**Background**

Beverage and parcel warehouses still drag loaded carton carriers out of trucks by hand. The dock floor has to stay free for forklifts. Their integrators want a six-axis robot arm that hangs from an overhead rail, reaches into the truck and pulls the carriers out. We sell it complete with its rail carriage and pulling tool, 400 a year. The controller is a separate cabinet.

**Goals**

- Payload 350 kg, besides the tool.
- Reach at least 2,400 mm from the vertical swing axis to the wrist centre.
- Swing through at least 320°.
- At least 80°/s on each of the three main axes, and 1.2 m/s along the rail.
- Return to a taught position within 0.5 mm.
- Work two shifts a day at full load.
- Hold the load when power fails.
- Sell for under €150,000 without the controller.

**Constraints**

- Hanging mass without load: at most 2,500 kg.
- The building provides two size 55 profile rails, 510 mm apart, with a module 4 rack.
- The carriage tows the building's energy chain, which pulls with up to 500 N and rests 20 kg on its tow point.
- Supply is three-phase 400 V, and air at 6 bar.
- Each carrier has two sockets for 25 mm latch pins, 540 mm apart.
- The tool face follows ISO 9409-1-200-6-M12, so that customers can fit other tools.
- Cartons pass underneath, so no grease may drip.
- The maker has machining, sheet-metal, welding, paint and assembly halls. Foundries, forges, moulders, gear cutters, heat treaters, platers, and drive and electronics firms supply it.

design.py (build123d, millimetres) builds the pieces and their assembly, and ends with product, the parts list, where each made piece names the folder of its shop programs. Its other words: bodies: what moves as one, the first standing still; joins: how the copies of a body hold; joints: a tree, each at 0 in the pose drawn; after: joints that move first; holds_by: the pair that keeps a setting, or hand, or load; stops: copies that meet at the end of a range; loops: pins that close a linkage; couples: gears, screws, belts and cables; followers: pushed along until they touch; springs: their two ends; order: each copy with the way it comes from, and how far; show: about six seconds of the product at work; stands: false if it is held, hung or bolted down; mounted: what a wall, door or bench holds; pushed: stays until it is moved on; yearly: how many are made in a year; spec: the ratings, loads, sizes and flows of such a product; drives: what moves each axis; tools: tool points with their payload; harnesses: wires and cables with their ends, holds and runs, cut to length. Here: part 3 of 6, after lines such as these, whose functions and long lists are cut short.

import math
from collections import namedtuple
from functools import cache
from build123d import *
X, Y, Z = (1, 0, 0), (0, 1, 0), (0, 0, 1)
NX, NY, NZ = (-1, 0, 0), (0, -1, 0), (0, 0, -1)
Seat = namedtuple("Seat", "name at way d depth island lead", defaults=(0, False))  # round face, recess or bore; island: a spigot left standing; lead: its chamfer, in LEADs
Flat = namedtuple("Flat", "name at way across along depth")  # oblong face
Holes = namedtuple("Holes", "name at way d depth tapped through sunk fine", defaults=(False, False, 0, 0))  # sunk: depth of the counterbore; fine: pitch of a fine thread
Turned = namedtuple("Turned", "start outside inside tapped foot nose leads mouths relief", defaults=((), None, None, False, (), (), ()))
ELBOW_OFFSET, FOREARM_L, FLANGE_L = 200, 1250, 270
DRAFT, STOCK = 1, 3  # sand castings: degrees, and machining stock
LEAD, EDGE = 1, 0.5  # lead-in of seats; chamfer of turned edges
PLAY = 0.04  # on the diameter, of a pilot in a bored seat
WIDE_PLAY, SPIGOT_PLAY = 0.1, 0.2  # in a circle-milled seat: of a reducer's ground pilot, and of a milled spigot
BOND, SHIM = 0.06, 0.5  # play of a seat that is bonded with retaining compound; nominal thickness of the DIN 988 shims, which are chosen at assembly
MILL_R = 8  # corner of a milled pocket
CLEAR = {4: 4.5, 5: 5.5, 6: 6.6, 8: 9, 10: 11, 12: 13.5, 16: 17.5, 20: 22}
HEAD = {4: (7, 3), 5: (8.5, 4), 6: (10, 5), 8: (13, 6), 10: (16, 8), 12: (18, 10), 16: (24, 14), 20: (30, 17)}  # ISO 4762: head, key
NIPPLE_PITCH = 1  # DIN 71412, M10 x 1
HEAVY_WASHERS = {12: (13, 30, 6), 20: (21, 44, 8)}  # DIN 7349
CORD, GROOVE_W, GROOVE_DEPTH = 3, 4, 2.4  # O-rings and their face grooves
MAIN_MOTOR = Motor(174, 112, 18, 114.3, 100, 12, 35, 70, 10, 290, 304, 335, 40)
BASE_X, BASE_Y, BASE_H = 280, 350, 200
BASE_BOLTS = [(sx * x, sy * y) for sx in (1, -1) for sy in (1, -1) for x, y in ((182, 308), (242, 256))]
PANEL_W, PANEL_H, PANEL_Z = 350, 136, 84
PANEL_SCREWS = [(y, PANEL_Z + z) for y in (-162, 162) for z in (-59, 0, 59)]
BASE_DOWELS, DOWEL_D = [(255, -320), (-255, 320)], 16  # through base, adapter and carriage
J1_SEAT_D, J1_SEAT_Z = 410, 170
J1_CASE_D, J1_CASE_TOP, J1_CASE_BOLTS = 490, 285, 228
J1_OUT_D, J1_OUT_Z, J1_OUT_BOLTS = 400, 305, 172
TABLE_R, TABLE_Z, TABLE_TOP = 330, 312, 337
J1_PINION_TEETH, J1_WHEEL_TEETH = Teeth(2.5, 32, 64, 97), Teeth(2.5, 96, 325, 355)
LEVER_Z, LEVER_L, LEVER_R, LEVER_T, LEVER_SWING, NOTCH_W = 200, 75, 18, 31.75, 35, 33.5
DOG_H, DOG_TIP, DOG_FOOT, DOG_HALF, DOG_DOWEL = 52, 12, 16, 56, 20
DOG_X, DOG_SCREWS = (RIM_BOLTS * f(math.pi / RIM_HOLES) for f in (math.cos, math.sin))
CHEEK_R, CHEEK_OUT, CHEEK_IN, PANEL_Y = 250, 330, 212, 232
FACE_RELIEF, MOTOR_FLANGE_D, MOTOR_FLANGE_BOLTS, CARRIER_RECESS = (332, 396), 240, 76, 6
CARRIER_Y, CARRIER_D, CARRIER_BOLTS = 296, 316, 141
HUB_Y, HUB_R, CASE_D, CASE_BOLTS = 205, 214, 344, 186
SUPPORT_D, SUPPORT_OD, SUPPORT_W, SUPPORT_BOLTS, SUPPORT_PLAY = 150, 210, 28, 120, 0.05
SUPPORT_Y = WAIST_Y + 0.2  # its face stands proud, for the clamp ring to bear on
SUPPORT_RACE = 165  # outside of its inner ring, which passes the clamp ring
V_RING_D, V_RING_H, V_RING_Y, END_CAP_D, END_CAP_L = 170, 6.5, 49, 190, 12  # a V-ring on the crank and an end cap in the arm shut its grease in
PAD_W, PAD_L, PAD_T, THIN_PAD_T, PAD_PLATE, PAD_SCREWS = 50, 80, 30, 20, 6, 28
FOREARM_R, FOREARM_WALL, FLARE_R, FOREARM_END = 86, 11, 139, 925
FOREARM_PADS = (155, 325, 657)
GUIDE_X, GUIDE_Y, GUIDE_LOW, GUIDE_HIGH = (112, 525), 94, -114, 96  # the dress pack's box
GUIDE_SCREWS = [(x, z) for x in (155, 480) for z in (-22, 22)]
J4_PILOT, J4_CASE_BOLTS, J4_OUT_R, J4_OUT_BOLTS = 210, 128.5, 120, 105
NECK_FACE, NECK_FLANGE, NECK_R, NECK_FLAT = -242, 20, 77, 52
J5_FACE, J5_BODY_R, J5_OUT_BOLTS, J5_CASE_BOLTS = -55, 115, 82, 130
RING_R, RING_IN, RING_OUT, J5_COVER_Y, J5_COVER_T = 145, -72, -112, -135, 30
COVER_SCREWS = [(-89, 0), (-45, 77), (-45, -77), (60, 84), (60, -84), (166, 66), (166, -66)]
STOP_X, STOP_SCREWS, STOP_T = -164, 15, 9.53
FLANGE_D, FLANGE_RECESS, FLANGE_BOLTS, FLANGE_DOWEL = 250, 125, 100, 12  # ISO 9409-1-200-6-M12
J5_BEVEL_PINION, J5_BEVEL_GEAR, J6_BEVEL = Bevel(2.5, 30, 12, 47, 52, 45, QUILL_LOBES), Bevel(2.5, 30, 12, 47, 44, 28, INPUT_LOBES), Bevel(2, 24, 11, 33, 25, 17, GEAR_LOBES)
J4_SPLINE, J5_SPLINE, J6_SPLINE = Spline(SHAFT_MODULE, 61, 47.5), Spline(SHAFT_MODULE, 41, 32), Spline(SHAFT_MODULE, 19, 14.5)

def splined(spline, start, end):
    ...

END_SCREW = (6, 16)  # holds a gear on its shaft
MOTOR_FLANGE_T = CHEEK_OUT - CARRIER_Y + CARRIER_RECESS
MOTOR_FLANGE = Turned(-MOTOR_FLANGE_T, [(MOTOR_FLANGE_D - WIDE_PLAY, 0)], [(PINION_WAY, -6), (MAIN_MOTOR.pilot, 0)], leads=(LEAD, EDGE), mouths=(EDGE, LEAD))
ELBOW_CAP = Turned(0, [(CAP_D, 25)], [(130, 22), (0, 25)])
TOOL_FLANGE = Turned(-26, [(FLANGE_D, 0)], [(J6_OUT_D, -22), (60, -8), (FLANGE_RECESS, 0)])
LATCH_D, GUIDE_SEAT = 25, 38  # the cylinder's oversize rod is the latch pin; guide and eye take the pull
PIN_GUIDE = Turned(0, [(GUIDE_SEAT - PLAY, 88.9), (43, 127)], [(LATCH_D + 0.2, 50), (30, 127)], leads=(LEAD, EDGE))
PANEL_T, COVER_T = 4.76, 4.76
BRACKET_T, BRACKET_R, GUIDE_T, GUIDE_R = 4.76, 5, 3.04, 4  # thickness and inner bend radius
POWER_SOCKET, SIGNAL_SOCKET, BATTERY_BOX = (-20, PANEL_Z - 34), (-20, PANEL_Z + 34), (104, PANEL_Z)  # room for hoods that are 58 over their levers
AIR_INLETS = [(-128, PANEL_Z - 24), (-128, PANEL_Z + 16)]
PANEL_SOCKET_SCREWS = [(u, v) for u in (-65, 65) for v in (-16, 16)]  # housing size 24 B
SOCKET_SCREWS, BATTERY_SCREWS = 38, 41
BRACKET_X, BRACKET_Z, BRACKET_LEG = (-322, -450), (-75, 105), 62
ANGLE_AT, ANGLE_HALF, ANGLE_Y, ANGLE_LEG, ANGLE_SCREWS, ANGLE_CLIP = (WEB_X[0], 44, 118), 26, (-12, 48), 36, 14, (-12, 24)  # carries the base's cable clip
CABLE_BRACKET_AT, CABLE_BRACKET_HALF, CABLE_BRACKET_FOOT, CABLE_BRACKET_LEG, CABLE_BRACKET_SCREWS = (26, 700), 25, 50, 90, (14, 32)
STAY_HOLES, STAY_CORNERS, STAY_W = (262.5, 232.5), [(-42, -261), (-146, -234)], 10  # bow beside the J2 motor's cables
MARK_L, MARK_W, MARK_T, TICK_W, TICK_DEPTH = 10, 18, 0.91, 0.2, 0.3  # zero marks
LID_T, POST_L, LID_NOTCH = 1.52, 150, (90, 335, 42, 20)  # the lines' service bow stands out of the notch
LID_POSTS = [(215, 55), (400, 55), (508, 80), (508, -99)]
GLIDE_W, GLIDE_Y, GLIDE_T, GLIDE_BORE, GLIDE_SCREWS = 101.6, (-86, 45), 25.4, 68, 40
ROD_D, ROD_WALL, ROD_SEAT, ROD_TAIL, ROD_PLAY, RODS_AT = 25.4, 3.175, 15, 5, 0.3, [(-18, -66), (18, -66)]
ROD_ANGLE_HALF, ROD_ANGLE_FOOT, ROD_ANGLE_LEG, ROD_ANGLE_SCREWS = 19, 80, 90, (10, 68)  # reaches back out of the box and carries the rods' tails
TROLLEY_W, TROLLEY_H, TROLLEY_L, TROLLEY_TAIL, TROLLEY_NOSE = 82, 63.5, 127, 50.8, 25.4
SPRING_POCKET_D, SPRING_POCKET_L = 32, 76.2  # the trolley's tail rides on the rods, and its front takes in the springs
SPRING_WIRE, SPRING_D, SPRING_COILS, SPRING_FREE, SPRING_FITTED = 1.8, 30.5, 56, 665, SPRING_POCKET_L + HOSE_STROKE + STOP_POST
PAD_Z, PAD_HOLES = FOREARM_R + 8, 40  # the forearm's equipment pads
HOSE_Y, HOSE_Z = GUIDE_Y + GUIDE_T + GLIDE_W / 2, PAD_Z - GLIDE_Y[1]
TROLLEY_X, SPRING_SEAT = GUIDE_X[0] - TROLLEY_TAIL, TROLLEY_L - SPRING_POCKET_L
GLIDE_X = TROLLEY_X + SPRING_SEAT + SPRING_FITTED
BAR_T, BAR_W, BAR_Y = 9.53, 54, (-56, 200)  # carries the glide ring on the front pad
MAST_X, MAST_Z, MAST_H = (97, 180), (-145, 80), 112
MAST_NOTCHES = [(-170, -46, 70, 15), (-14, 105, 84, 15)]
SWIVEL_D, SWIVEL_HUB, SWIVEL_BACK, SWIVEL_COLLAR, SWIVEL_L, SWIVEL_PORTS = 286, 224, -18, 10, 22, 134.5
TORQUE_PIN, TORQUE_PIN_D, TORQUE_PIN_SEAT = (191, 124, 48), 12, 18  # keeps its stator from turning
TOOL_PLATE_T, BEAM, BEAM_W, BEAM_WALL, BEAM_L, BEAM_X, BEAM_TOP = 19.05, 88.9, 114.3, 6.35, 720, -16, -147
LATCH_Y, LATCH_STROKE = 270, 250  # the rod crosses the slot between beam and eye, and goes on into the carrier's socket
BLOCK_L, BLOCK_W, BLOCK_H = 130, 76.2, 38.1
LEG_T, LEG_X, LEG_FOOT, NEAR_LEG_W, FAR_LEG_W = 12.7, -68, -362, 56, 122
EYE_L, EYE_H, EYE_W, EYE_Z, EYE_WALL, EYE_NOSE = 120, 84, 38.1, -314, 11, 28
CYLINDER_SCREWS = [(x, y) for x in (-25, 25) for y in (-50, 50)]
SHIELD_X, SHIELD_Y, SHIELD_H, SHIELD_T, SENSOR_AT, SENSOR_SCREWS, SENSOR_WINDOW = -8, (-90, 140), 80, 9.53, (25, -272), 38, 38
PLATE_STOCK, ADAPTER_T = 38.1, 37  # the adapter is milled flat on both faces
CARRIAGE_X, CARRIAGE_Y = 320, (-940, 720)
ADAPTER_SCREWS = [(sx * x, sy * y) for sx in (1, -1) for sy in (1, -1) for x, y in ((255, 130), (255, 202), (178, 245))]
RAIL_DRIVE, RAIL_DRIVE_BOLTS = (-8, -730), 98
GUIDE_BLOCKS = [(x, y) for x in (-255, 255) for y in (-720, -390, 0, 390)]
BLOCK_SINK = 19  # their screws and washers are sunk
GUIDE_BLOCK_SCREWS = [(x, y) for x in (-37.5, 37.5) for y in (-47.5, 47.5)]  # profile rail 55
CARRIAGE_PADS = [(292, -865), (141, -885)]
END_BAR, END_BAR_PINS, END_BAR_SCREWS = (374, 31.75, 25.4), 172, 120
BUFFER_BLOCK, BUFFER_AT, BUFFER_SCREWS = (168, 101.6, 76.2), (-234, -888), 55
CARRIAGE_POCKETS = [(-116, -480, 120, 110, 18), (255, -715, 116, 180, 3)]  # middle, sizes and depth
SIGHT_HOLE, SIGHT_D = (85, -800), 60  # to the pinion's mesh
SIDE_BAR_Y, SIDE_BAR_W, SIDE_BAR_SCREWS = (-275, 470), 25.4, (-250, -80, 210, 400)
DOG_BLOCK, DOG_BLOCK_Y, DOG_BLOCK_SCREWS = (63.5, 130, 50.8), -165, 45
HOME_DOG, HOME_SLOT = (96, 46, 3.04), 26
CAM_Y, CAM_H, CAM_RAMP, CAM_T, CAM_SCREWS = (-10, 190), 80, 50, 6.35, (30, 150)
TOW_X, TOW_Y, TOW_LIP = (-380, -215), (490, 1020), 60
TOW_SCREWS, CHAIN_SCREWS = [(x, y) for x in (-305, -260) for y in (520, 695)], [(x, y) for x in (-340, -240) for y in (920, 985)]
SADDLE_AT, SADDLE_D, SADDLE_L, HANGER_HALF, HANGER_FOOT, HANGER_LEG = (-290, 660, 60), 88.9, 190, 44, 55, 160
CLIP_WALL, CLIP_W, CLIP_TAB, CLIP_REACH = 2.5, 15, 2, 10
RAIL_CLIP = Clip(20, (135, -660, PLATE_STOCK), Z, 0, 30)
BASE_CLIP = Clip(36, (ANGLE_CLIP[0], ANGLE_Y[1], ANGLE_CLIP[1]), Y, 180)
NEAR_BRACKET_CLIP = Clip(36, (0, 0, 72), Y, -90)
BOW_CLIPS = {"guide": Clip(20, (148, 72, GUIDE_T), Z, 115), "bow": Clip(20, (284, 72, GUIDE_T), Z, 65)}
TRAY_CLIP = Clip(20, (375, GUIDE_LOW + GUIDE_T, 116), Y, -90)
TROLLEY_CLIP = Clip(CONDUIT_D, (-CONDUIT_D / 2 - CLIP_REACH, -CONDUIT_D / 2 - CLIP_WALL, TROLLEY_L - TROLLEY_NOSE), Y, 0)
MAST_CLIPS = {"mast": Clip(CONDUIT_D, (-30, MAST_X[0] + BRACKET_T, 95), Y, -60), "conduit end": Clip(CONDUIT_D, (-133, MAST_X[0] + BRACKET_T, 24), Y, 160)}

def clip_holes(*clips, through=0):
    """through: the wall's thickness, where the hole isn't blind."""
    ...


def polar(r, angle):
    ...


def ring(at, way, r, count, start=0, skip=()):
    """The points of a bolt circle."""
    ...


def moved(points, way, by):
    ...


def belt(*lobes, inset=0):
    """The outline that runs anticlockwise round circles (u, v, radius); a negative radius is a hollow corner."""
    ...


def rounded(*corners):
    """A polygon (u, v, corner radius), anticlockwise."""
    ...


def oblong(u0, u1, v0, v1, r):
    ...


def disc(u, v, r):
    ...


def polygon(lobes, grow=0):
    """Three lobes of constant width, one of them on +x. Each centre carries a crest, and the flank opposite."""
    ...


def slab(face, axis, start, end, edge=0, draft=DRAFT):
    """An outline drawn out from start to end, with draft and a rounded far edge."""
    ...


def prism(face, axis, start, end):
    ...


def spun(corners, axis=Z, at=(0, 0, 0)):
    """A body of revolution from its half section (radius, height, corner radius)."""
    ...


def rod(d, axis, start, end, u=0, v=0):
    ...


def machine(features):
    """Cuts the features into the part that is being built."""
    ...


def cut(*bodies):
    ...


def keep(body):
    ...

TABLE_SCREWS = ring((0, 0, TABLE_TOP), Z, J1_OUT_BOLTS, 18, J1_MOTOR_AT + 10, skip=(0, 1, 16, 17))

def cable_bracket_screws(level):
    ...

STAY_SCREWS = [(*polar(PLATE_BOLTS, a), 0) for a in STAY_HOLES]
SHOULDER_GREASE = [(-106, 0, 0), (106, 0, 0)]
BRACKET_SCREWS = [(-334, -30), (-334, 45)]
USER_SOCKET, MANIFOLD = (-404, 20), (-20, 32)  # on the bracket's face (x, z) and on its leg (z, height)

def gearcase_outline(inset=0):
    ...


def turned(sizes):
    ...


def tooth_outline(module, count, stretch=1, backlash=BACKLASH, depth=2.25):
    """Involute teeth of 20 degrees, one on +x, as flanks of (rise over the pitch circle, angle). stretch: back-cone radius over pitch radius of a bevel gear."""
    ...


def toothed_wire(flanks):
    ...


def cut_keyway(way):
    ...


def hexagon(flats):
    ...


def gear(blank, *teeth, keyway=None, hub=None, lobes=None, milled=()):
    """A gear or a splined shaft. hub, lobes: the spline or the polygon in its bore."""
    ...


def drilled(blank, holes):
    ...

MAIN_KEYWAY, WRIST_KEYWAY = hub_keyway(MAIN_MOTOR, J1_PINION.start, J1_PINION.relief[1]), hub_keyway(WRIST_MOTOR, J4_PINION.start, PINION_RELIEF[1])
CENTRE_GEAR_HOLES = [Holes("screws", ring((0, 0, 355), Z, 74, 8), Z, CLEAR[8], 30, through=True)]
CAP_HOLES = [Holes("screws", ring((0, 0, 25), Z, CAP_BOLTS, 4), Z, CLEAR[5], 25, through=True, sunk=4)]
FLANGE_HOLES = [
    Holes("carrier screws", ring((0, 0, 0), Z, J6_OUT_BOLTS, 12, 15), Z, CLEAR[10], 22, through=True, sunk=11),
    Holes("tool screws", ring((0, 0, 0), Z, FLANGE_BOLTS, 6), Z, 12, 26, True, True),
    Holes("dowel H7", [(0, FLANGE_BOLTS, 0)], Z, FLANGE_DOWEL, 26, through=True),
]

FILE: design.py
MOTOR_FLANGE_HOLES = [
    Holes("carrier screws", ring((0, 0, 0), Z, MOTOR_FLANGE_BOLTS, 8, 22.5), Z, CLEAR[8], MOTOR_FLANGE_T, through=True, sunk=20),  # under the motor
    Holes("motor screws", ring((0, 0, 0), Z, MAIN_MOTOR.bolts, 4, 45), Z, 12, 21, True),
    Holes("grease inlet", SHOULDER_GREASE[:1], Z, 10, MOTOR_FLANGE_T, True, True, fine=NIPPLE_PITCH),
    Holes("grease outlet", SHOULDER_GREASE[1:], Z, 10, MOTOR_FLANGE_T, True, True),
]


def make_motor_flange():
    return drilled(MOTOR_FLANGE, MOTOR_FLANGE_HOLES)


def make_elbow_cap():
    return drilled(ELBOW_CAP, CAP_HOLES)

def make_tool_flange():
    return drilled(TOOL_FLANGE, FLANGE_HOLES)


def make_pin_guide():
    return turned(PIN_GUIDE)


# ================================================================ sheet and plate, drawn flat on z = 0
def plate(outline, thickness, holes=(), windows=()):
    """holes: (diameter, points), cut with the outline."""
    with BuildPart() as piece:
        with BuildSketch():
            add(outline)
            for d, points in holes:
                with Locations(*[p[:2] for p in points]):
                    Circle(d / 2, mode=Mode.SUBTRACT)
            for window in windows:
                add(window, mode=Mode.SUBTRACT)
        extrude(amount=thickness)
    return piece.part


def finished(blank, holes):
    with BuildPart() as piece:
        add(blank)
        machine(holes)
    return piece.part


PANEL_TAPS = [Holes("socket and battery box screws", [(y + u, z + v, PANEL_T) for y, z in (POWER_SOCKET, SIGNAL_SOCKET) for u, v in PANEL_SOCKET_SCREWS]
                    + [(BATTERY_BOX[0] + s * BATTERY_SCREWS, BATTERY_BOX[1], PANEL_T) for s in (1, -1)], Z, 4, PANEL_T, True, True)]


def panel_blank():
    return plate(oblong(-PANEL_W / 2, PANEL_W / 2, PANEL_Z - PANEL_H / 2, PANEL_Z + PANEL_H / 2, 6), PANEL_T, [(CLEAR[6], PANEL_SCREWS), (16, [BATTERY_BOX]), (12.5, AIR_INLETS)],
                 [oblong(y - 56, y + 56, z - 18, z + 18, 3) for y, z in (POWER_SOCKET, SIGNAL_SOCKET)])


def make_connector_panel():
    return finished(panel_blank(), PANEL_TAPS)


def make_clamp_ring():
    return plate(disc(0, 0, SUPPORT_BOLTS + 11), COVER_T, [(V_RING_D + 5, [(0, 0)]), (CLEAR[6], ring((0, 0, 0), Z, SUPPORT_BOLTS, 8))])


def make_gear_cover():
    return plate(gearcase_outline(1), COVER_T, [(CLEAR[6], COVER_SCREWS)])


STOP_PAD_HOLES, STOP_PAD_SINK = [(0, s * STOP_SCREWS, STOP_T) for s in (1, -1)], 11.2  # ISO 10642 M5


def stop_pad_blank():
    return plate(oblong(-21, 21, -25, 25, 6), STOP_T)


def make_stop_pad():
    with BuildPart() as pad:
        add(stop_pad_blank())
        with Locations(*STOP_PAD_HOLES):
            CounterSinkHole(CLEAR[5] / 2, STOP_PAD_SINK / 2, counter_sink_angle=90)
    return pad.part


BRACKET_TAPS = [
    Holes("socket screws", [(USER_SOCKET[0], USER_SOCKET[1] + s * SOCKET_SCREWS, BRACKET_T) for s in (1, -1)], Z, 4, BRACKET_T, True, True),
    Holes("manifold screws", [(BRACKET_X[1], MANIFOLD[0] + s * SOCKET_SCREWS, -MANIFOLD[1]) for s in (1, -1)], NX, 4, BRACKET_T, True, True),
]


def make_socket_bracket():
    (front, back), t = BRACKET_X, BRACKET_T
    section = rounded((front, 0, 0), (front, t, 0), (back, t, BRACKET_R + t), (back, t - BRACKET_LEG, 0), (back + t, t - BRACKET_LEG, 0), (back + t, 0, BRACKET_R))
    with BuildPart() as bracket:
        add(prism(section, Y, *BRACKET_Z))
        with Locations(*[(x, z, t) for x, z in BRACKET_SCREWS]):
            Hole(CLEAR[6] / 2)
        machine(BRACKET_TAPS)
    return bracket.part


ROD_SEATS = [(x, y, GLIDE_T - ROD_SEAT) for x, y in RODS_AT]
ROD_ANGLE_AT = (TROLLEY_X - BRACKET_T, -HOSE_Z - RODS_AT[0][1], GUIDE_T)  # its heel, on the hose guide
ROD_ANGLE_SHEET = ((-ROD_ANGLE_HALF, ROD_ANGLE_HALF), 0, ROD_ANGLE_FOOT, ROD_ANGLE_LEG, BRACKET_T, BRACKET_R)
ROD_ANGLE_HOLES = Holes("rods", [(0, 0, GLIDE_W / 2 + x) for x, _ in RODS_AT], NY, ROD_D + ROD_PLAY, BRACKET_T, through=True)
ROD_ANGLE_TAPS = [Holes("guide screws", [(s * ROD_ANGLE_SCREWS[0], ROD_ANGLE_SCREWS[1], 0) for s in (1, -1)], NZ, 6, BRACKET_T, True, True)]
ROD_SCREWS = [(ROD_ANGLE_AT[0] + y, ROD_ANGLE_AT[1] - x, 0) for x, y, _ in ROD_ANGLE_TAPS[0].at]
GUIDE_NUTS = LID_POSTS + [c.at[:2] for c in BOW_CLIPS.values()]
GUIDE_HOLES = GUIDE_SCREWS + [p[:2] for p in ROD_SCREWS] + GUIDE_NUTS
GUIDE_LEG, LID_LEG = GUIDE_T + POST_L - 1, LID_T + POST_L - 1


def angle_sheet(length, heel, toe, leg, t, r, notches=()):
    """A sheet from toe to heel, where it is bent up. notches: (from, to, depth, corner) in the leg's edge."""
    s = math.copysign(1, toe - heel)
    with BuildPart() as sheet:
        add(prism(rounded(*[(heel, 0, r + t), (toe, 0, 0), (toe, t, 0), (heel + s * t, t, r), (heel + s * t, leg, 0), (heel, leg, 0)][::int(s)]), X, *length))
        cut(*[prism(oblong(start, end, leg - depth, 2 * leg, corner), Y, heel, toe) for start, end, depth, corner in notches])
    return sheet.part


def make_hose_guide():
    return finished(angle_sheet(GUIDE_X, GUIDE_LOW, GUIDE_HIGH, GUIDE_LEG, GUIDE_T, GUIDE_R),
                    [Holes("screws", [(x, y, GUIDE_T) for x, y in GUIDE_HOLES], Z, CLEAR[6], GUIDE_T, through=True), Holes("clip", [TRAY_CLIP.at], Y, CLEAR[6], GUIDE_T, through=True)])


LID_HOLES = [(x, -y, LID_T) for x, y in LID_POSTS]


def make_guide_lid():
    return finished(angle_sheet(GUIDE_X, -GUIDE_HIGH, -GUIDE_LOW, LID_LEG, LID_T, GUIDE_R, [LID_NOTCH]), [Holes("screws", LID_HOLES, Z, CLEAR[6], LID_T, through=True)])


GLIDE_CUTS = [
    Seat("hose bore", [(0, 0, GLIDE_T / 2 - 1)], Z, GLIDE_BORE, GLIDE_T / 2 + 1, lead=4),
    Seat("hose bore", [(0, 0, GLIDE_T / 2)], NZ, GLIDE_BORE, GLIDE_T / 2, lead=4),
    Seat("rod seats", ROD_SEATS, Z, ROD_D + 0.1, ROD_SEAT, lead=True),
    Holes("stop post", [(0, -46, GLIDE_T)], Z, 6, 12, True),
    Holes("bar screws", [(s * GLIDE_SCREWS, GLIDE_Y[1], GLIDE_T / 2) for s in (1, -1)], Y, 8, 19, True),
]


def glide_blank():
    return plate(oblong(-GLIDE_W / 2, GLIDE_W / 2, *GLIDE_Y, 0), GLIDE_T)


def make_glide_ring():
    with BuildPart() as glide:
        add(glide_blank())
        Hole(GLIDE_BORE / 2)
        chamfer(glide.edges().filter_by(GeomType.CIRCLE), GLIDE_CUTS[0].lead * LEAD)
        machine(GLIDE_CUTS[2:])
    return glide.part


def make_rod_angle():
    return finished(angle_sheet(*ROD_ANGLE_SHEET), [ROD_ANGLE_HOLES, *ROD_ANGLE_TAPS])


ROD_L = GLIDE_X + ROD_SEAT - ROD_ANGLE_AT[0] + ROD_TAIL
TROLLEY_CUTS = [Seat("spring pockets", [(x, y, SPRING_SEAT) for x, y in RODS_AT], Z, SPRING_POCKET_D, SPRING_POCKET_L, lead=True),
                Holes("rods", [(x, y, 0) for x, y in RODS_AT], NZ, 26, SPRING_SEAT, through=True), Holes("cable clip", [TROLLEY_CLIP.at], Y, 6, 20, True)]


def make_guide_rod():
    return sleeve(ROD_D - 2 * ROD_WALL, ROD_D, 0, ROD_L)


def trolley_blank():
    top = TROLLEY_CLIP.at[1]
    return plate(oblong(-TROLLEY_W / 2, TROLLEY_W / 2, top - TROLLEY_H, top, 0), TROLLEY_L)


def make_hose_trolley():
    return finished(trolley_blank(), TROLLEY_CUTS)


def make_return_spring():
    return sleeve(SPRING_D - 2 * SPRING_WIRE, SPRING_D, 0, SPRING_FITTED)


BAR_SCREWS = [(FOREARM_PADS[-1], s * PAD_HOLES, BAR_T) for s in (1, -1)]
RING_SCREWS = [(GLIDE_X + GLIDE_T / 2, HOSE_Y + s * GLIDE_SCREWS, BAR_T) for s in (1, -1)]


def make_glide_bar():
    return plate(oblong(FOREARM_PADS[-1] - BAR_W / 2, FOREARM_PADS[-1] + BAR_W / 2, *BAR_Y, 5), BAR_T, [(CLEAR[10], BAR_SCREWS), (CLEAR[8], RING_SCREWS)])


ANGLE_HOLES, ANGLE_TAPS = [(s * ANGLE_SCREWS, 0, BRACKET_T) for s in (1, -1)], clip_holes(BASE_CLIP, through=BRACKET_T)


def make_clamp_angle():
    (top, heel), t = ANGLE_Y, BRACKET_T
    section = rounded((top, 0, 0), (heel, 0, BRACKET_R + t), (heel, ANGLE_LEG, 0), (heel - t, ANGLE_LEG, 0), (heel - t, t, BRACKET_R), (top, t, 0))
    with BuildPart() as angle:
        add(prism(section, X, -ANGLE_HALF, ANGLE_HALF))
        with Locations(*ANGLE_HOLES):
            Hole(CLEAR[6] / 2)
        machine(ANGLE_TAPS)
    return angle.part


CABLE_BRACKET_SHEET = ((-CABLE_BRACKET_HALF, CABLE_BRACKET_HALF), 0, -CABLE_BRACKET_FOOT, CABLE_BRACKET_LEG, BRACKET_T, BRACKET_R)
CABLE_BRACKET_HOLES = Holes("cheek screws", cable_bracket_screws(BRACKET_T), Z, CLEAR[6], BRACKET_T, through=True)
CABLE_BRACKET_TAPS = clip_holes(NEAR_BRACKET_CLIP, through=BRACKET_T)


def make_cable_bracket():
    return finished(angle_sheet(*CABLE_BRACKET_SHEET), [CABLE_BRACKET_HOLES, *CABLE_BRACKET_TAPS])


def make_cable_stay():
    way = [STAY_SCREWS[0][:2], *STAY_CORNERS, STAY_SCREWS[1][:2]]
    with BuildPart() as stay:
        with BuildSketch():
            add([belt((*a, STAY_W / 2), (*b, STAY_W / 2)) for a, b in zip(way, way[1:])])
            with Locations(way[0], way[-1]):
                Circle(CLEAR[10])
                Circle(CLEAR[10] / 2, mode=Mode.SUBTRACT)
        extrude(amount=COVER_T)
    return stay.part


def mark_blank():
    return plate(oblong(-MARK_L / 2, MARK_L / 2, -MARK_W / 2, MARK_W / 2, 1), MARK_T)


def make_zero_mark():
    with BuildPart() as mark:
        add(mark_blank())
        with Locations((0, 0, MARK_T)):
            Box(MARK_L, TICK_W, 2 * TICK_DEPTH, mode=Mode.SUBTRACT)
    return mark.part


LEVER_HOLES = [Holes("pivot", [(0, 0, LEVER_T)], Z, DOWEL_D + 0.5, LEVER_T, through=True)]
DOG_CUTS = [
    Flat("seat", [(0, 0, LEVER_T / 2)], NY, 2 * DOG_HALF + 20, LEVER_T + 20, STOCK + 1),
    Holes("screws", [(s * DOG_SCREWS, 0, LEVER_T / 2) for s in (1, -1)], NY, 12, DOG_FOOT + 6, True, True),
    Holes("dowel H7", [(0, 0, LEVER_T / 2)], NY, DOG_DOWEL + 0.02, 27),
]


def lever_blank():
    return plate(belt((0, 0, LEVER_R), (0, LEVER_L, LEVER_R)), LEVER_T)


def make_stop_lever():
    return finished(lever_blank(), LEVER_HOLES)


def dog_blank():
    half = [(DOG_HALF, -STOCK, 0), (DOG_HALF, DOG_FOOT, 3), (DOG_TIP + (DOG_H - DOG_FOOT) * math.tan(math.radians(LEVER_SWING)), DOG_FOOT, 4), (DOG_TIP, DOG_H, 3)]
    return plate(rounded(*half, *[(-x, y, r) for x, y, r in half[::-1]]), LEVER_T)


def make_stop_dog():
    return finished(dog_blank(), DOG_CUTS)


# ================================================================ tool
TOOL_PLATE_HOLES = [
    Holes("flange screws", ring((0, 0, TOOL_PLATE_T), Z, FLANGE_BOLTS, 6), Z, CLEAR[12], TOOL_PLATE_T, through=True),
    Holes("dowel", [(0, -FLANGE_BOLTS, TOOL_PLATE_T)], Z, FLANGE_DOWEL + 0.2, TOOL_PLATE_T, through=True),
]


def tool_plate_blank():
    return plate(rounded((-150, BEAM_TOP, 2), (150, BEAM_TOP, 2), (150, -40, 20), (90, 130, 40), (-135, 130, 15), (-150, -40, 20)), TOOL_PLATE_T)


def make_tool_plate():
    return finished(tool_plate_blank(), TOOL_PLATE_HOLES)


VALVE_Y, VALVE_SCREWS = 172, 22
BEAM_HOLES = [
    Holes("guide seats H7", [(0, s * LATCH_Y, BEAM / 2) for s in (1, -1)], Z, GUIDE_SEAT, BEAM, through=True),
    Holes("valve screws", [(s * VALVE_SCREWS, VALVE_Y + 4, BEAM / 2) for s in (1, -1)], Z, 6, BEAM_WALL, True, True),
    Holes("sensor holes", [(-BEAM_W / 2, s * (BEAM_L / 2 - 30), z) for s in (1, -1) for z in (-22, 22)], NX, 8, BEAM_WALL, True, True),
]


def box_tube(width, height, wall, r, length):
    with BuildPart() as tube:
        with BuildSketch(Plane.XZ):
            RectangleRounded(width, height, r)
            RectangleRounded(width - 2 * wall, height - 2 * wall, r - wall, mode=Mode.SUBTRACT)
        extrude(amount=length / 2, both=True)
    return tube.part


def make_tool_beam():
    return finished(box_tube(BEAM_W, BEAM, BEAM_WALL, 2 * BEAM_WALL, BEAM_L), BEAM_HOLES)


EYE_HOLES = [Holes("pin hole", [(BEAM_X - LEG_X - LEG_T, EYE_H / 2, EYE_W / 2)], Y, LATCH_D + 1, EYE_H, through=True)]


def eye_blank():
    """Its chamfered nose finds the carrier's pocket."""
    h, inner = EYE_H / 2, EYE_H / 2 - EYE_WALL
    half = [(0, -h, 2), (EYE_L - EYE_NOSE, -h, 8), (EYE_L, EYE_NOSE - h, 8)]
    window = rounded((EYE_WALL, -inner, 6), (EYE_L - 16, -inner, inner - 1), (EYE_L - 16, inner, inner - 1), (EYE_WALL, inner, 6))
    return plate(rounded(*half, *[(x, -z, r) for x, z, r in half[::-1]]), EYE_W, windows=[window])


def make_latch_eye():
    return finished(eye_blank(), EYE_HOLES)


def tool_leg(width):
    return plate(oblong(-width / 2, width / 2, LEG_FOOT, BEAM_TOP - BEAM, 3), LEG_T)


def make_near_leg():
    return tool_leg(NEAR_LEG_W)


def make_far_leg():
    return tool_leg(FAR_LEG_W)


BLOCK_HOLES = [Holes("guide's collar", [(0, 0, BLOCK_H)], Z, PIN_GUIDE.outside[-1][0] + 2, BLOCK_H, through=True), Holes("cylinder screws", [(x, y, BLOCK_H) for x, y in CYLINDER_SCREWS], Z, 8, 18, True)]


def make_cylinder_block():
    return finished(plate(oblong(-BLOCK_W / 2, BLOCK_W / 2, -BLOCK_L / 2, BLOCK_L / 2, 0), BLOCK_H), BLOCK_HOLES)


SHIELD_TAPS = [Holes("sensor screws", [(SENSOR_AT[0] + s * SENSOR_SCREWS, SENSOR_AT[1], SHIELD_T) for s in (1, -1)], Z, 5, SHIELD_T, True, True)]


def shield_blank():
    return plate(oblong(*SHIELD_Y, BEAM_TOP - BEAM - SHIELD_H, BEAM_TOP - BEAM, 3), SHIELD_T, [(SENSOR_WINDOW, [SENSOR_AT])])


def make_sensor_shield():
    return finished(shield_blank(), SHIELD_TAPS)


MAST_TAPS = clip_holes(*MAST_CLIPS.values(), through=BRACKET_T)
MAST_HOLES = Holes("cover screws", [(z, x, BRACKET_T) for x, z in COVER_SCREWS if x > MAST_X[0]], Z, CLEAR[6], BRACKET_T, through=True)


def make_hose_mast():
    return finished(angle_sheet(MAST_Z, *MAST_X, MAST_H, BRACKET_T, BRACKET_R, MAST_NOTCHES), [MAST_HOLES, *MAST_TAPS])


# ================================================================ carriage
ADAPTER_HOLES = [Holes("base and carriage screws", [(x, y, ADAPTER_T) for x, y in BASE_BOLTS + ADAPTER_SCREWS], Z, 20, ADAPTER_T, True, True),
                 Holes("dowels H7", [(x, y, ADAPTER_T) for x, y in BASE_DOWELS], Z, DOWEL_D, ADAPTER_T, through=True)]
ADAPTER_FACES = [Flat("face", [(0, 0, z)], way, 2 * BASE_X + 40, 2 * BASE_Y + 40, 1) for z, way in ((0, NZ), (ADAPTER_T, Z))]


def adapter_blank(thickness):
    return plate(oblong(-BASE_X - 5, BASE_X + 5, -BASE_Y - 5, BASE_Y + 5, 10), thickness)


def make_adapter_plate():
    return finished(adapter_blank(ADAPTER_T), ADAPTER_HOLES)


BLOCK_SCREWS = [(x + u, y + v, PLATE_STOCK) for x, y in GUIDE_BLOCKS for u, v in GUIDE_BLOCK_SCREWS]
BUFFER_BLOCK_SCREWS = [(BUFFER_AT[0] + s * BUFFER_SCREWS, BUFFER_AT[1], PLATE_STOCK) for s in (1, -1)]
RAIL_DRIVE_SCREWS = ring((*RAIL_DRIVE, PLATE_STOCK), Z, RAIL_DRIVE_BOLTS, 4)
END_BAR_Y = CARRIAGE_Y[0] + END_BAR[1] / 2
CARRIAGE_CUTS = [
    Seat("gearbox pilot H7", [(*RAIL_DRIVE, 0)], Z, 130, PLATE_STOCK),
    Seat("counterbores", moved(BLOCK_SCREWS, NZ, BLOCK_SINK), Z, HEAVY_WASHERS[12][1] + 2, BLOCK_SINK),
    Seat("sight hole", [(*SIGHT_HOLE, 0)], Z, SIGHT_D, PLATE_STOCK),
    *[Flat("pocket", [(x, y, PLATE_STOCK - depth)], Z, across, along, depth) for x, y, across, along, depth in CARRIAGE_POCKETS],
    Holes("side bar screws", [(-CARRIAGE_X, y, PLATE_STOCK / 2) for y in SIDE_BAR_SCREWS], NX, 8, 19, True),
    Holes("tow plate screws", [(x, y, PLATE_STOCK) for x, y in TOW_SCREWS], Z, 8, 24, True),
    Flat("pads", [(x, y, PLATE_STOCK - 2) for x, y in CARRIAGE_PADS], Z, 40, 90, 2),
    Holes("pad holes", [(x, y + s * 22, PLATE_STOCK - 2) for x, y in CARRIAGE_PADS for s in (1, -1)], Z, 8, 16, True),
    Holes("end bar screws", [(s * END_BAR_SCREWS, END_BAR_Y, 0) for s in (1, -1)], NZ, 8, 22, True),
    Holes("dowels H7", [(x, y, PLATE_STOCK) for x, y in BASE_DOWELS], Z, DOWEL_D + 0.02, 26),
    Holes("adapter screws", [(x, y, PLATE_STOCK) for x, y in ADAPTER_SCREWS], Z, CLEAR[20], PLATE_STOCK, through=True),
    Holes("guide and buffer block screws", BLOCK_SCREWS + BUFFER_BLOCK_SCREWS, Z, CLEAR[12], PLATE_STOCK, through=True),
    Holes("gearbox screws", RAIL_DRIVE_SCREWS, Z, CLEAR[12], PLATE_STOCK, through=True),
    *clip_holes(RAIL_CLIP),
]


def carriage_blank():
    return plate(oblong(-CARRIAGE_X, CARRIAGE_X, *CARRIAGE_Y, 0), PLATE_STOCK)


def make_carriage_plate():
    return finished(carriage_blank(), CARRIAGE_CUTS)


BUFFER_BLOCK_HOLES = [Holes("carriage screws", [(s * BUFFER_SCREWS, 0, 0) for s in (1, -1)], NZ, 12, 28, True),
                      Holes("buffer stud", [(10, -BUFFER_BLOCK[1] / 2, BUFFER_BLOCK[2] / 2)], NY, 20, 36, True),
                      Holes("far ends of the screw holes", [(s * BUFFER_SCREWS, 0, BUFFER_BLOCK[2]) for s in (1, -1)], Z, 10.5, 46)]
END_BAR_HOLES = [Holes(name, [(s * x, 0, END_BAR[2]) for s in (1, -1)], Z, d, END_BAR[2], through=True) for name, x, d in (("pins H7", END_BAR_PINS, DOWEL_D), ("screws", END_BAR_SCREWS, CLEAR[8]))]


def make_end_bar():
    length, width, height = END_BAR
    return finished(plate(oblong(-length / 2, length / 2, -width / 2, width / 2, 0), height), END_BAR_HOLES)


def make_buffer_block():
    length, width, height = BUFFER_BLOCK
    return finished(plate(oblong(-length / 2, length / 2, -width / 2, width / 2, 0), height), BUFFER_BLOCK_HOLES)


DOG_BLOCK_HOLES = [Holes("side bar screws", [(-SIDE_BAR_W / 2, s * DOG_BLOCK_SCREWS, 0) for s in (1, -1)], NZ, 8, 20, True),
                   Holes("dog screws", [(-DOG_BLOCK[0], s * HOME_SLOT / 2, DOG_BLOCK[2] / 2) for s in (1, -1)], NX, 6, 16, True)]
SIDE_BAR_HOLES = [Holes("carriage screws", [(-SIDE_BAR_W, y, PLATE_STOCK / 2) for y in SIDE_BAR_SCREWS], NX, CLEAR[8], SIDE_BAR_W, through=True),
                  Holes("dog block screws", [(x, DOG_BLOCK_Y + y, PLATE_STOCK) for x, y, _ in DOG_BLOCK_HOLES[0].at], Z, CLEAR[8], PLATE_STOCK, through=True),
                  Holes("cam screws", [(-SIDE_BAR_W, y, PLATE_STOCK / 2) for y in CAM_SCREWS], NX, 8, SIDE_BAR_W, True, True)]


def make_side_bar():
    return finished(plate(oblong(-SIDE_BAR_W, 0, *SIDE_BAR_Y, 0), PLATE_STOCK), SIDE_BAR_HOLES)


def make_dog_block():
    width, length, height = DOG_BLOCK
    return finished(plate(oblong(-width, 0, -length / 2, length / 2, 0), height), DOG_BLOCK_HOLES)


def make_home_dog():
    length, height, thickness = HOME_DOG
    return plate(oblong(-length / 2, length / 2, -height / 2, height / 2, 3), thickness, windows=[belt(*[(s * HOME_SLOT, 0, CLEAR[6] / 2) for s in (1, -1)])])


CAM_HOLES = [(y, -PLATE_STOCK / 2, CAM_T) for y in CAM_SCREWS]


def make_limit_cam():
    (near, far), crest = CAM_Y, CAM_H - PLATE_STOCK
    outline = rounded((near, -PLATE_STOCK, 4), (far, -PLATE_STOCK, 4), (far, crest / 2, 4), (far - CAM_RAMP, crest, 10), (near + CAM_RAMP, crest, 10), (near, crest / 2, 4))
    return plate(outline, CAM_T, [(CLEAR[8], CAM_HOLES)])


TOW_HOLES = [(y, x, BRACKET_T) for x, y in TOW_SCREWS + CHAIN_SCREWS]
HANGER_HOLES = [(x - SADDLE_AT[0], y - SADDLE_AT[1], BRACKET_T) for x, y in TOW_SCREWS if y > SADDLE_AT[1]]
SADDLE_SCREW = (0, BRACKET_T, SADDLE_AT[2] + ADAPTER_T - BRACKET_T)
CABLE_SADDLE = Turned(0, [(SADDLE_D, SADDLE_L)], foot=(12, 34), leads=(2, 5))


def make_tow_plate():
    return finished(angle_sheet(TOW_Y, *TOW_X, TOW_LIP, BRACKET_T, BRACKET_R), [Holes("screws", TOW_HOLES, Z, CLEAR[8], BRACKET_T, through=True)])


def make_saddle_hanger():
    return finished(angle_sheet((-HANGER_HALF, HANGER_HALF), 0, HANGER_FOOT, HANGER_LEG, BRACKET_T, BRACKET_R),
                    [Holes("screws", HANGER_HOLES, Z, CLEAR[8], BRACKET_T, through=True), Holes("saddle screw", [SADDLE_SCREW], Y, CLEAR[12], BRACKET_T, through=True)])


def make_cable_saddle():
    return turned(CABLE_SADDLE)


# ================================================================ bought parts, to their outside sizes
def make_screw(d, length):
    """ISO 4762."""
    head, key = HEAD[d]
    with BuildPart() as screw:
        add(spun([(0, -length), (d / 2 - 0.5, -length), (d / 2, 0.5 - length), (d / 2, 0), (head / 2, 0), (head / 2, 0.9 * d), (head / 2 - 0.1 * d, d), (0, d)]))
        cut(prism(hexagon(key), Z, 0.45 * d, d))
    return screw.part


def make_countersunk_screw():
    """ISO 10642 M5x16."""
    with BuildPart() as screw:
        add(spun([(0, -16), (2.5, -16), (2.5, -3.1), (STOP_PAD_SINK / 2, 0), (0, 0)]))
        cut(prism(hexagon(3), Z, -2, 0))
    return screw.part


def make_plug(d):
    """ISO 4026, 10 long: with thread sealant it shuts a grease port or a spare hole."""
    with BuildPart() as plug:
        add(spun([(0, -10), (d / 2 - 0.6, -10), (d / 2, -9.4), (d / 2, 0), (0, 0)]))
        cut(prism(hexagon(d / 2), Z, -4, 0))
    return plug.part


def make_grease_nipple():
    with BuildPart() as nipple:
        add(spun([(0, -5.5), (5, -5.5), (5, 0), (3, 0), (3, 3), (2.45, 4.4), (2.45, 5.8), (3.25, 6.8), (3.25, 7.9), (1.6, 10.5), (0, 10.5)]))
        add(prism(hexagon(11), Z, 0, 3))
    return nipple.part


def sleeve(bore, outside, start, end):
    return spun([(bore / 2, start), (outside / 2, start), (outside / 2, end), (bore / 2, end)])


def make_nut(d, flats, height):
    return prism(hexagon(flats), Z, 0, height) - rod(d, Z, 0, height)


def make_lock_nut():
    """ISO 7040 M6."""
    return make_nut(6, 10, 5.2) + spun([(3, 5.2), (4.7, 5.2), (4, 7), (3, 7)])


def make_dowel(d, length):
    """ISO 2338."""
    return spun([(0, 0), (0.4 * d, 0), (d / 2, d / 10), (d / 2, length - d / 10), (0.4 * d, length), (0, length)])


def make_diamond_pin(d, length, seat):
    """Round and 0.02 tight in its seat; beyond that it is relieved along x, the line to the other dowel."""
    half = [(0.15 * d, -0.49 * d, 0), (0.36 * d, 0, 0), (0.15 * d, 0.49 * d, 0), (0, d, 0)]
    with BuildPart() as pin:
        add(make_dowel(d, length))
        keep(prism(rounded(*half, *[(-x, -y, r) for x, y, r in half]), Z, -1, length + 1))
        add(spun([(0, seat[0]), (d / 2 - EDGE, seat[0]), (d / 2 + 0.01, seat[0] + LEAD), (d / 2 + 0.01, seat[1] - EDGE), (d / 2 - EDGE, seat[1]), (0, seat[1])]))
    return pin.part


def make_heavy_washer(d):
    bore, outside, thickness = HEAVY_WASHERS[d]
    return sleeve(bore, outside, 0, thickness)


def make_buffer_pad(thickness):
    """Polyurethane, bonded to a steel plate that the screws bear on."""
    holes = Holes("screws", [(0, s * PAD_SCREWS, thickness) for s in (1, -1)], Z, CLEAR[8], thickness, through=True, sunk=thickness - PAD_PLATE)
    return finished(slab(oblong(-PAD_W / 2, PAD_W / 2, -PAD_L / 2, PAD_L / 2, MILL_R), Z, 0, thickness, 3, draft=0), [holes])


def make_o_ring(bore):
    with BuildPart() as seal:
        Torus((bore + CORD) / 2, CORD / 2)
    return seal.part


def groove(bore, level, way):
    """The groove for an O-ring in a face that looks up (1) or down (-1)."""
    return sleeve(bore + CORD - GROOVE_W, bore + CORD + GROOVE_W, *sorted((level, level - way * GROOVE_DEPTH)))


def cut_groove(bore, level, way):
    cut(groove(bore, level, way))


def make_shaft_seal(d, outside, width):
    r, h = d / 2, outside / 2 + 0.15  # its rubber case is oversize
    t = min(2.5, (outside - d) / 6)
    return spun([(r + 0.6 * t, 0), (h, 0), (h, width), (h - t, width), (h - t, t), (r + 1.2 * t, t), (r + 1.2 * t, width - 0.5), (r + 0.6 * t, width - 0.5), (r - 0.05, 0.7 * width)])


def make_v_ring():
    """Type L, as fitted: its body grips the shaft, and its lip presses on a face at z = 0."""
    r, length = V_RING_D / 2 - 0.1, V_RING_Y - SUPPORT_Y - COVER_T
    return spun([(r, 2), (r + V_RING_H - 0.5, -0.1), (r + V_RING_H, 0.8), (r + 2, 2.8), (r + V_RING_H, 3.4), (r + V_RING_H - 2, length), (r, length)])


def make_end_cap():
    r, t = END_CAP_D / 2 + 0.15, 2.5  # its rubber case is oversize
    return spun([(0, 0), (r, 0), (r, END_CAP_L), (r - t, END_CAP_L), (r - t, t), (0, t)])


def make_roller_ring(d, outside, width, outer):
    """Type NU: the plain inner ring, or the outer ring with its ribs."""
    if not outer:
        return sleeve(d, SUPPORT_RACE, 0, width)
    race, rib = SUPPORT_RACE / 2 + 0.015, outside / 2 - 10
    return spun([(rib, 0), (outside / 2, 0), (outside / 2, width), (rib, width), (rib, width - 4), (race, width - 4), (race, 4), (rib, 4)])

def make_ball_ring(d, outside, width, outer):
    """One ring of a sealed bearing, with its half of the space for the balls."""
    seat, s = (outside / 2, -1) if outer else (d / 2, 1)
    land, middle = seat + s * 0.15 * (outside - d), (d + outside) / 4 - s * 0.015
    ridge, low = middle + 0.06 * (outside - d), 0.3 * width + s * 0.015
    half = [(seat, 0), (land, 0), (land, 0.6), (middle, 0.6), (middle, low), (ridge, low), (ridge, width - low), (middle, width - low), (middle, width - 0.6),
            (land, width - 0.6), (land, width), (seat, width)]
    return spun(half[::s])


Taper = namedtuple("Taper", "cone cup corner roller count angle lean apex reach")
TAPERS = {35: Taper(28, 22, 1.5, 8.5, 17, 13.25, 11.4, -121.5, 137.5), 60: Taper(22, 19, 2, 11.8, 19, 14.931, 13.126, -170.172, 187.151)}  # by bore


def make_taper_ring(d, outside, width, outer):
    """The cup, whose back lies on z = 0, or the cone with its rollers and cage."""
    t, tan = TAPERS[d], lambda angle: math.tan(math.radians(angle))
    if outer:
        return spun([(0.04 - t.apex * tan(t.angle), 0), (outside / 2, 0, 1.5), (outside / 2, t.cup), (0.04 + (t.cup - t.apex) * tan(t.angle), t.cup)])
    low, high, length = width - 0.87 * t.cone, width - 0.19 * t.cone, 0.68 * t.cone
    small, large = ((z - t.apex) * tan(2 * t.lean - t.angle) + 0.05 for z in (low, high))
    cage, flare, rib = (d + outside) / 4 + 0.2 * t.roller, 0.41 * t.cone * tan(t.lean), 0.12 * t.roller
    with BuildPart() as cone:
        with Locations((0, 0, (low + high) / 2)):
            Cone(cage - flare, cage + flare, 0.82 * t.cone)
            Cone(cage - flare - rib, cage + flare - rib, 0.82 * t.cone, mode=Mode.SUBTRACT)
        with Locations(*[Rot(0, 0, 360 * k / t.count) * Pos(0, 0, t.apex) * Rot(0, t.lean, 0) * Pos(0, 0, t.reach) for k in range(t.count)]):
            Cone(*[(t.reach + s * length / 2) * tan(t.angle - t.lean) for s in (-1, 1)], length)
        add(spun([(d / 2, width - t.cone), (small + rib, width - t.cone), (small + rib, low), (small, low), (large, high), (large + 0.35 * t.roller, high),
                  (large + 0.35 * t.roller, width), (d / 2, width, t.corner)]))
    return cone.part


def clip_axis(bore):
    return bore / 2 + CLIP_REACH, 0, bore / 2 + CLIP_WALL


def make_cable_clip(bore):
    """Rubber-lined P-clip, DIN 3016."""
    x, _, z = clip_axis(bore)
    with BuildPart() as clip:
        add(rod(bore + 2 * CLIP_WALL - 0.2, Y, -CLIP_W / 2, CLIP_W / 2, x, z))
        add(plate(oblong(-7, x, -CLIP_W / 2, CLIP_W / 2, 0), CLIP_TAB, [(CLEAR[6], [(0, 0)])]))
        cut(rod(bore, Y, -CLIP_W, CLIP_W, x, z))
    return clip.part


def make_swivel_stator():
    r, skirt, hub = SWIVEL_D / 2, FLANGE_D / 2 + 1, SWIVEL_HUB / 2 + 0.05
    _, y, z = TORQUE_PIN
    with BuildPart() as stator:
        add(spun([(skirt, SWIVEL_BACK), (r, SWIVEL_BACK, 1), (r, SWIVEL_COLLAR - 0.1), (hub, SWIVEL_COLLAR - 0.1), (hub, 2.1), (skirt, 2.1)]))
        cut(prism(belt(*[(k * y, k * z, TORQUE_PIN_D / 2 + PLAY) for k in (0.95, 1.1)]), Z, SWIVEL_BACK, SWIVEL_COLLAR - 4))
    return stator.part


def make_swivel_rotor():
    r, hub = SWIVEL_D / 2, SWIVEL_HUB / 2
    body = spun([(30, -5), ((FLANGE_RECESS - WIDE_PLAY) / 2, -5, 1), ((FLANGE_RECESS - WIDE_PLAY) / 2, 0), (hub + 8, 0), (hub + 8, 2), (hub, 2), (hub, SWIVEL_COLLAR), (r, SWIVEL_COLLAR), (r, SWIVEL_L, 1),
                 (FLANGE_RECESS / 2, SWIVEL_L), (FLANGE_RECESS / 2, SWIVEL_L - 8), (30, SWIVEL_L - 8)])  # repeats the flange's recess for other tools
    return finished(body, [Holes("tool screws", ring((0, 0, SWIVEL_L), Z, FLANGE_BOLTS, 6), Z, CLEAR[12], SWIVEL_L, through=True),
                           Holes("flange's dowel", [(0, FLANGE_BOLTS, 0)], NZ, FLANGE_DOWEL + 0.2, SWIVEL_L, through=True),
                           Holes("tool's dowel", [(0, -FLANGE_BOLTS, 0)], NZ, FLANGE_DOWEL, SWIVEL_L, through=True)])


def post_hole(length):
    return Holes("clip screw", [(0, 0, length)], Z, 6, 12, True)


def make_clip_post(length):
    return finished(prism(hexagon(10), Z, 0, length) + rod(6, Z, -10, 0), [post_hole(length)])


def bevel_front(b):
    """How far the face at a mitre gear's toe lies from the apex."""
    pitch, lean = b.module * b.count / 2, math.sqrt(0.5)
    return (1 - b.face * lean / pitch) * (pitch + 1.25 * b.module * lean) + 0.3


def make_bevel(b):
    """A straight mitre gear with its apex at the origin."""
    pitch, lean = b.module * b.count / 2, math.sqrt(0.5)
    toe, root, crest = 1 - b.face * lean / pitch, 1.25 * b.module * lean, 0.98 * b.module * lean
    section = lambda z: toothed_wire([[Vector(*polar(z * (pitch + rise * lean) / (pitch - rise * lean), a), z) for rise, a in flank] for flank in tooth_outline(b.module, b.count, 1 / lean)])
    front, heel, back = bevel_front(b), pitch + root, b.back - SHIM
    with BuildPart() as wheel:
        add(Solid.make_loft([section(toe * (pitch - crest) - 1), section(b.back + 1)], ruled=True))
        keep(spun([(0, front), (toe * (pitch - root) - 0.3, front), (toe * (pitch + crest), toe * (pitch - crest)), (pitch + crest, pitch - crest),
                   (pitch - root - 3, heel + 3), (b.hub / 2, heel + 3), (b.hub / 2, back), (0, back)]))
        cut(prism(polygon(b.lobes), Z, 0, b.back))
    return wheel.part


# ---- AC servo motors: flange on z = 0, shaft along +z, sockets towards +x
def octagon(flats, corner):
    """A square whose corners are cut off at that distance from the middle."""
    h = flats / 2
    c = corner * math.sqrt(2) - h
    return rounded(*[(x, y, 4) for x, y in ((h, -c), (h, c), (c, h), (-c, h), (-h, c), (-h, -c), (-c, -h), (c, -h))])


SIGNAL_THREAD, PLUG_NUT, PLUG_PITCH = 17, 8, {17: 1, 23: 1, 40: 1.5}  # round connectors


def plug_exit(thread):
    return 2 * thread, 0, 0.8 * thread


def make_angled_plug(thread):
    x, _, z = plug_exit(thread)
    r = thread / 2
    with BuildPart() as plug:
        add(spun([(r, -PLUG_NUT), (r + 2.5, -PLUG_NUT), (r + 2.5, 4), (r + 1, 4), (r + 1, z + r + 1, 4), (0, z + r + 1), (0, 0), (r, 0)]))
        add(rod(thread - 4, X, 0, x - 9, 0, z))
        add(Pos(0, 0, z) * prism(hexagon(thread - 2), X, x - 9, x))
    return plug.part


def power_socket(m):
    return m.square / 2 + 22, 0, 34 - m.body


def encoder_socket(m):
    return 52, 0, -(m.cap + m.overall) / 2 - 1


def make_motor_housing(m):
    (x, _, z), pad = power_socket(m), m.plug / 2 + 8
    with BuildPart() as housing:
        add(prism(octagon(m.square, m.corner), Z, -m.flange, 0))
        add(prism(octagon(m.square - 2, m.square / 2 - 1), Z, -m.body, -m.flange))
        add(rod(m.pilot - PLAY, Z, 0, 5))
        add(slab(oblong(-pad, pad, z - pad, z + pad, 4), X, x - 26, x - 15, 2, draft=0))
        add(rod(m.plug, X, x - 15, x, 0, z))
        cut(rod(m.square - 16, Z, 8 - m.body, -m.flange - 8), rod(m.shaft + 0.06, Z, -m.body, 5))
        cut_groove(round(m.pilot) + 4, 0, 1)
        machine([Holes("flange screws", ring((0, 0, 0), Z, m.bolts, 4, 45), Z, CLEAR[m.screw], m.flange, through=True)])
    return housing.part


def make_motor_stator(m):
    return sleeve(0.58 * m.square + 1, m.square - 16, 70 - m.body, -m.flange - 14)


def make_motor_brake(m):
    return sleeve(m.shaft + 1, m.square - 30, 8 - m.body, 58 - m.body)


def motor_shaft_hole(m):
    return Holes("shaft end", [(0, 0, m.shaft_l)], Z, 8, 19, True)


def make_motor_rotor(m):
    start, end = 0.26 * m.shaft_l + m.key / 2, 0.84 * m.shaft_l - m.key / 2
    with BuildPart() as rotor:
        add(rod(m.shaft, Z, -m.body, m.shaft_l))
        add(rod(0.58 * m.square, Z, 80 - m.body, -m.flange - 24))
        add(rod(10, Z, -m.cap - 12, -m.body))
        add(prism(belt((0, start, m.key / 2 - 0.01), (0, end, m.key / 2 - 0.01)), X, 5, m.shaft / 2 + 3))
        machine([motor_shaft_hole(m)])
    return rotor.part


def make_motor_encoder(m):
    with BuildPart() as encoder:
        add(sleeve(40, 66, -m.body - 2, -m.body))
        add(sleeve(10.2, 66, 8 - m.overall, -m.body - 2))
    return encoder.part


def make_motor_cap(m):
    x, _, z = encoder_socket(m)
    with BuildPart() as cap:
        add(slab(octagon(m.square - 2, m.square / 2 - 1), Z, -m.body, -m.cap, 3, draft=0))
        add(slab(octagon(82, 42), Z, -m.cap, -m.overall, 3, draft=0))
        add([rod(10, Z, -m.cap - 14, -m.cap, *polar(45, 22.5 + 45 * k)) for k in range(8)])  # ribs
        for u, v in (polar(m.square / 2 - 11, 45 + 90 * k) for k in range(4)):  # its own screws
            cut(Pos(u, v) * sleeve(8.5, 11, -m.cap, 5 - m.cap), Pos(u, v) * prism(hexagon(4), Z, -m.cap, 3 - m.cap))
        add(rod(SIGNAL_THREAD, X, 38, x, 0, z))
        cut(rod(72, Z, 4 - m.overall, -m.body))
    return cap.part


# ---- Cycloidal reducers with their own main bearings and output seals: case, carrier and input
J1_CARRIER_TAPS = [Holes("table", moved(TABLE_SCREWS, NZ, TABLE_TOP - J1_OUT_Z), Z, 16, 32, True)]
J1_INPUT_TAPS = [Holes("centre gear", moved(CENTRE_GEAR_HOLES[0].at, NZ, 30), Z, 8, 18, True)]


def make_j1_reducer_case():
    with BuildPart() as case:
        add(spun([(188, J1_SEAT_Z + 2), ((J1_SEAT_D - WIDE_PLAY) / 2, J1_SEAT_Z + 2, 1), ((J1_SEAT_D - WIDE_PLAY) / 2, BASE_H), (J1_CASE_D / 2, BASE_H), (J1_CASE_D / 2, J1_CASE_TOP, 2), (188, J1_CASE_TOP)]))
        cut_groove(420, BASE_H, -1)
        machine([Holes("screws", ring((0, 0, J1_CASE_TOP), Z, J1_CASE_BOLTS, 20, 9), Z, CLEAR[16], J1_CASE_TOP - BASE_H, through=True)])
    return case.part


def make_j1_reducer_carrier():
    with BuildPart() as carrier:
        add(spun([(85.05, J1_SEAT_Z + 6), (187.95, J1_SEAT_Z + 6), (187.95, J1_CASE_TOP + 1), ((J1_OUT_D - WIDE_PLAY) / 2, J1_CASE_TOP + 1), ((J1_OUT_D - WIDE_PLAY) / 2, J1_OUT_Z, 1), (85.05, J1_OUT_Z)]))
        cut_groove(290, J1_OUT_Z, 1)
        machine(J1_CARRIER_TAPS)
    return carrier.part


def make_j1_reducer_input():
    return finished(sleeve(108, 170 - PLAY, J1_SEAT_Z + 10, J1_WHEEL_TEETH.start), J1_INPUT_TAPS)


CASE_FACE, CASE_FLANGE = CARRIER_Y - HUB_Y, 40
SHOULDER_CARRIER_TAPS = [Holes("cheek", ring((0, 0, 0), NZ, CARRIER_BOLTS, 20), NZ, 16, 30, True),
                         Holes("motor flange", ring((0, 0, CARRIER_RECESS), NZ, MOTOR_FLANGE_BOLTS, 8, 22.5), NZ, 8, 18, True)]


def make_shoulder_reducer_case(length):
    r = (CASE_D - WIDE_PLAY) / 2
    with BuildPart() as case:
        add(spun([(CARRIER_D / 2 + 0.05, 10), (r, 10, 2), (r, CASE_FACE - CASE_FLANGE), (200, CASE_FACE - CASE_FLANGE, 2), (200, CASE_FACE), (r, CASE_FACE), (r, length, 1), (0, length),
                  (0, length - 3.5), (CARRIER_D / 2 + 0.05, length - 3.5)]))
        cut_groove(348, CASE_FACE, 1)
        machine([Holes("screws", ring((0, 0, CASE_FACE), Z, CASE_BOLTS, 24), Z, CLEAR[12], CASE_FLANGE, through=True)])
    return case.part


def make_shoulder_reducer_carrier(length):
    seat, r, end = MOTOR_FLANGE_D / 2, (CARRIER_D - WIDE_PLAY) / 2, length - 4
    with BuildPart() as carrier:
        add(spun([(27.05, CARRIER_RECESS), (seat, CARRIER_RECESS), (seat, LEAD), (seat + LEAD, 0), (r - LEAD, 0), (r, LEAD), (r, end), (27.05, end)]))
        cut_groove(250, 0, -1)
        machine([*SHOULDER_CARRIER_TAPS, Holes("grease ways", SHOULDER_GREASE, NZ, 12, end, through=True)])
    return carrier.part


def make_shoulder_reducer_input(length):
    end = CHEEK_OUT - CARRIER_Y + length - 4.5
    with BuildPart() as pinion:
        add(turned(Turned(14, [(54, end)], [(35.02, 70), (9, 85), (15, end)])))
        cut_keyway(MAIN_KEYWAY)
    return pinion.part


J4_LENGTH, J4_FLANGE = FOREARM_L + NECK_FACE - FOREARM_END, 30
J4_CARRIER_TAPS = [Holes("wrist", ring((0, 0, J4_LENGTH), Z, J4_OUT_BOLTS, 16, 11.25), Z, 10, 20, True, True)]


def make_j4_reducer_case():
    with BuildPart() as case:
        add(spun([(95, -8), ((J4_PILOT - WIDE_PLAY) / 2, -8, 1), ((J4_PILOT - WIDE_PLAY) / 2, 0), (FLARE_R - 2, 0), (FLARE_R - 2, J4_FLANGE, 2), (J4_OUT_R + 1, J4_FLANGE), (J4_OUT_R + 1, J4_LENGTH - 20.5), (95, J4_LENGTH - 20.5)]))
        cut_groove(220, 0, -1)
        machine([Holes("screws", ring((0, 0, J4_FLANGE), Z, J4_CASE_BOLTS, 16), Z, CLEAR[8], J4_FLANGE, through=True)])
    return case.part


def make_j4_reducer_carrier():
    return finished(spun([(32, -7), (94.95, -7), (94.95, J4_LENGTH - 20), (J4_OUT_R, J4_LENGTH - 20), (J4_OUT_R, J4_LENGTH), (50, J4_LENGTH), (50, J4_LENGTH - 4), (24, J4_LENGTH - 4), (24, 60.05), (36.05, 60.05), (36.05, -5.05), (32, -5.05)]) - groove(110, J4_LENGTH, 1), J4_CARRIER_TAPS)


def make_j4_reducer_input():
    return gear(Turned(-5, [(72, 60)], [(J4_SPLINE.bore, 35), (42, 60)], mouths=(2, EDGE)), hub=splined(J4_SPLINE, -5, 35))


J5_SEAT, J5_FLANGE, J5_LENGTH = J5_FACE - RING_OUT, RING_OUT - J5_COVER_Y, 88
J5_INPUT = Turned(32, [(J5_BEVEL_GEAR.shaft - PLAY, J5_BEVEL_GEAR.back), (40, J5_LENGTH - J5_FACE + 0.9)], foot=END_SCREW)
J5_CASE_HOLES = Holes("screws that stay when the cover is off", ring((0, 0, J5_SEAT + J5_FLANGE), Z, J5_CASE_BOLTS, 4, 11.25), Z, CLEAR[8], J5_FLANGE, through=True, sunk=9)
J5_CARRIER_HOLES = Holes("wrist body", ring((0, 0, J5_LENGTH), Z, J5_OUT_BOLTS, 12, skip=(6,)), Z, CLEAR[10], J5_LENGTH, through=True, sunk=13)
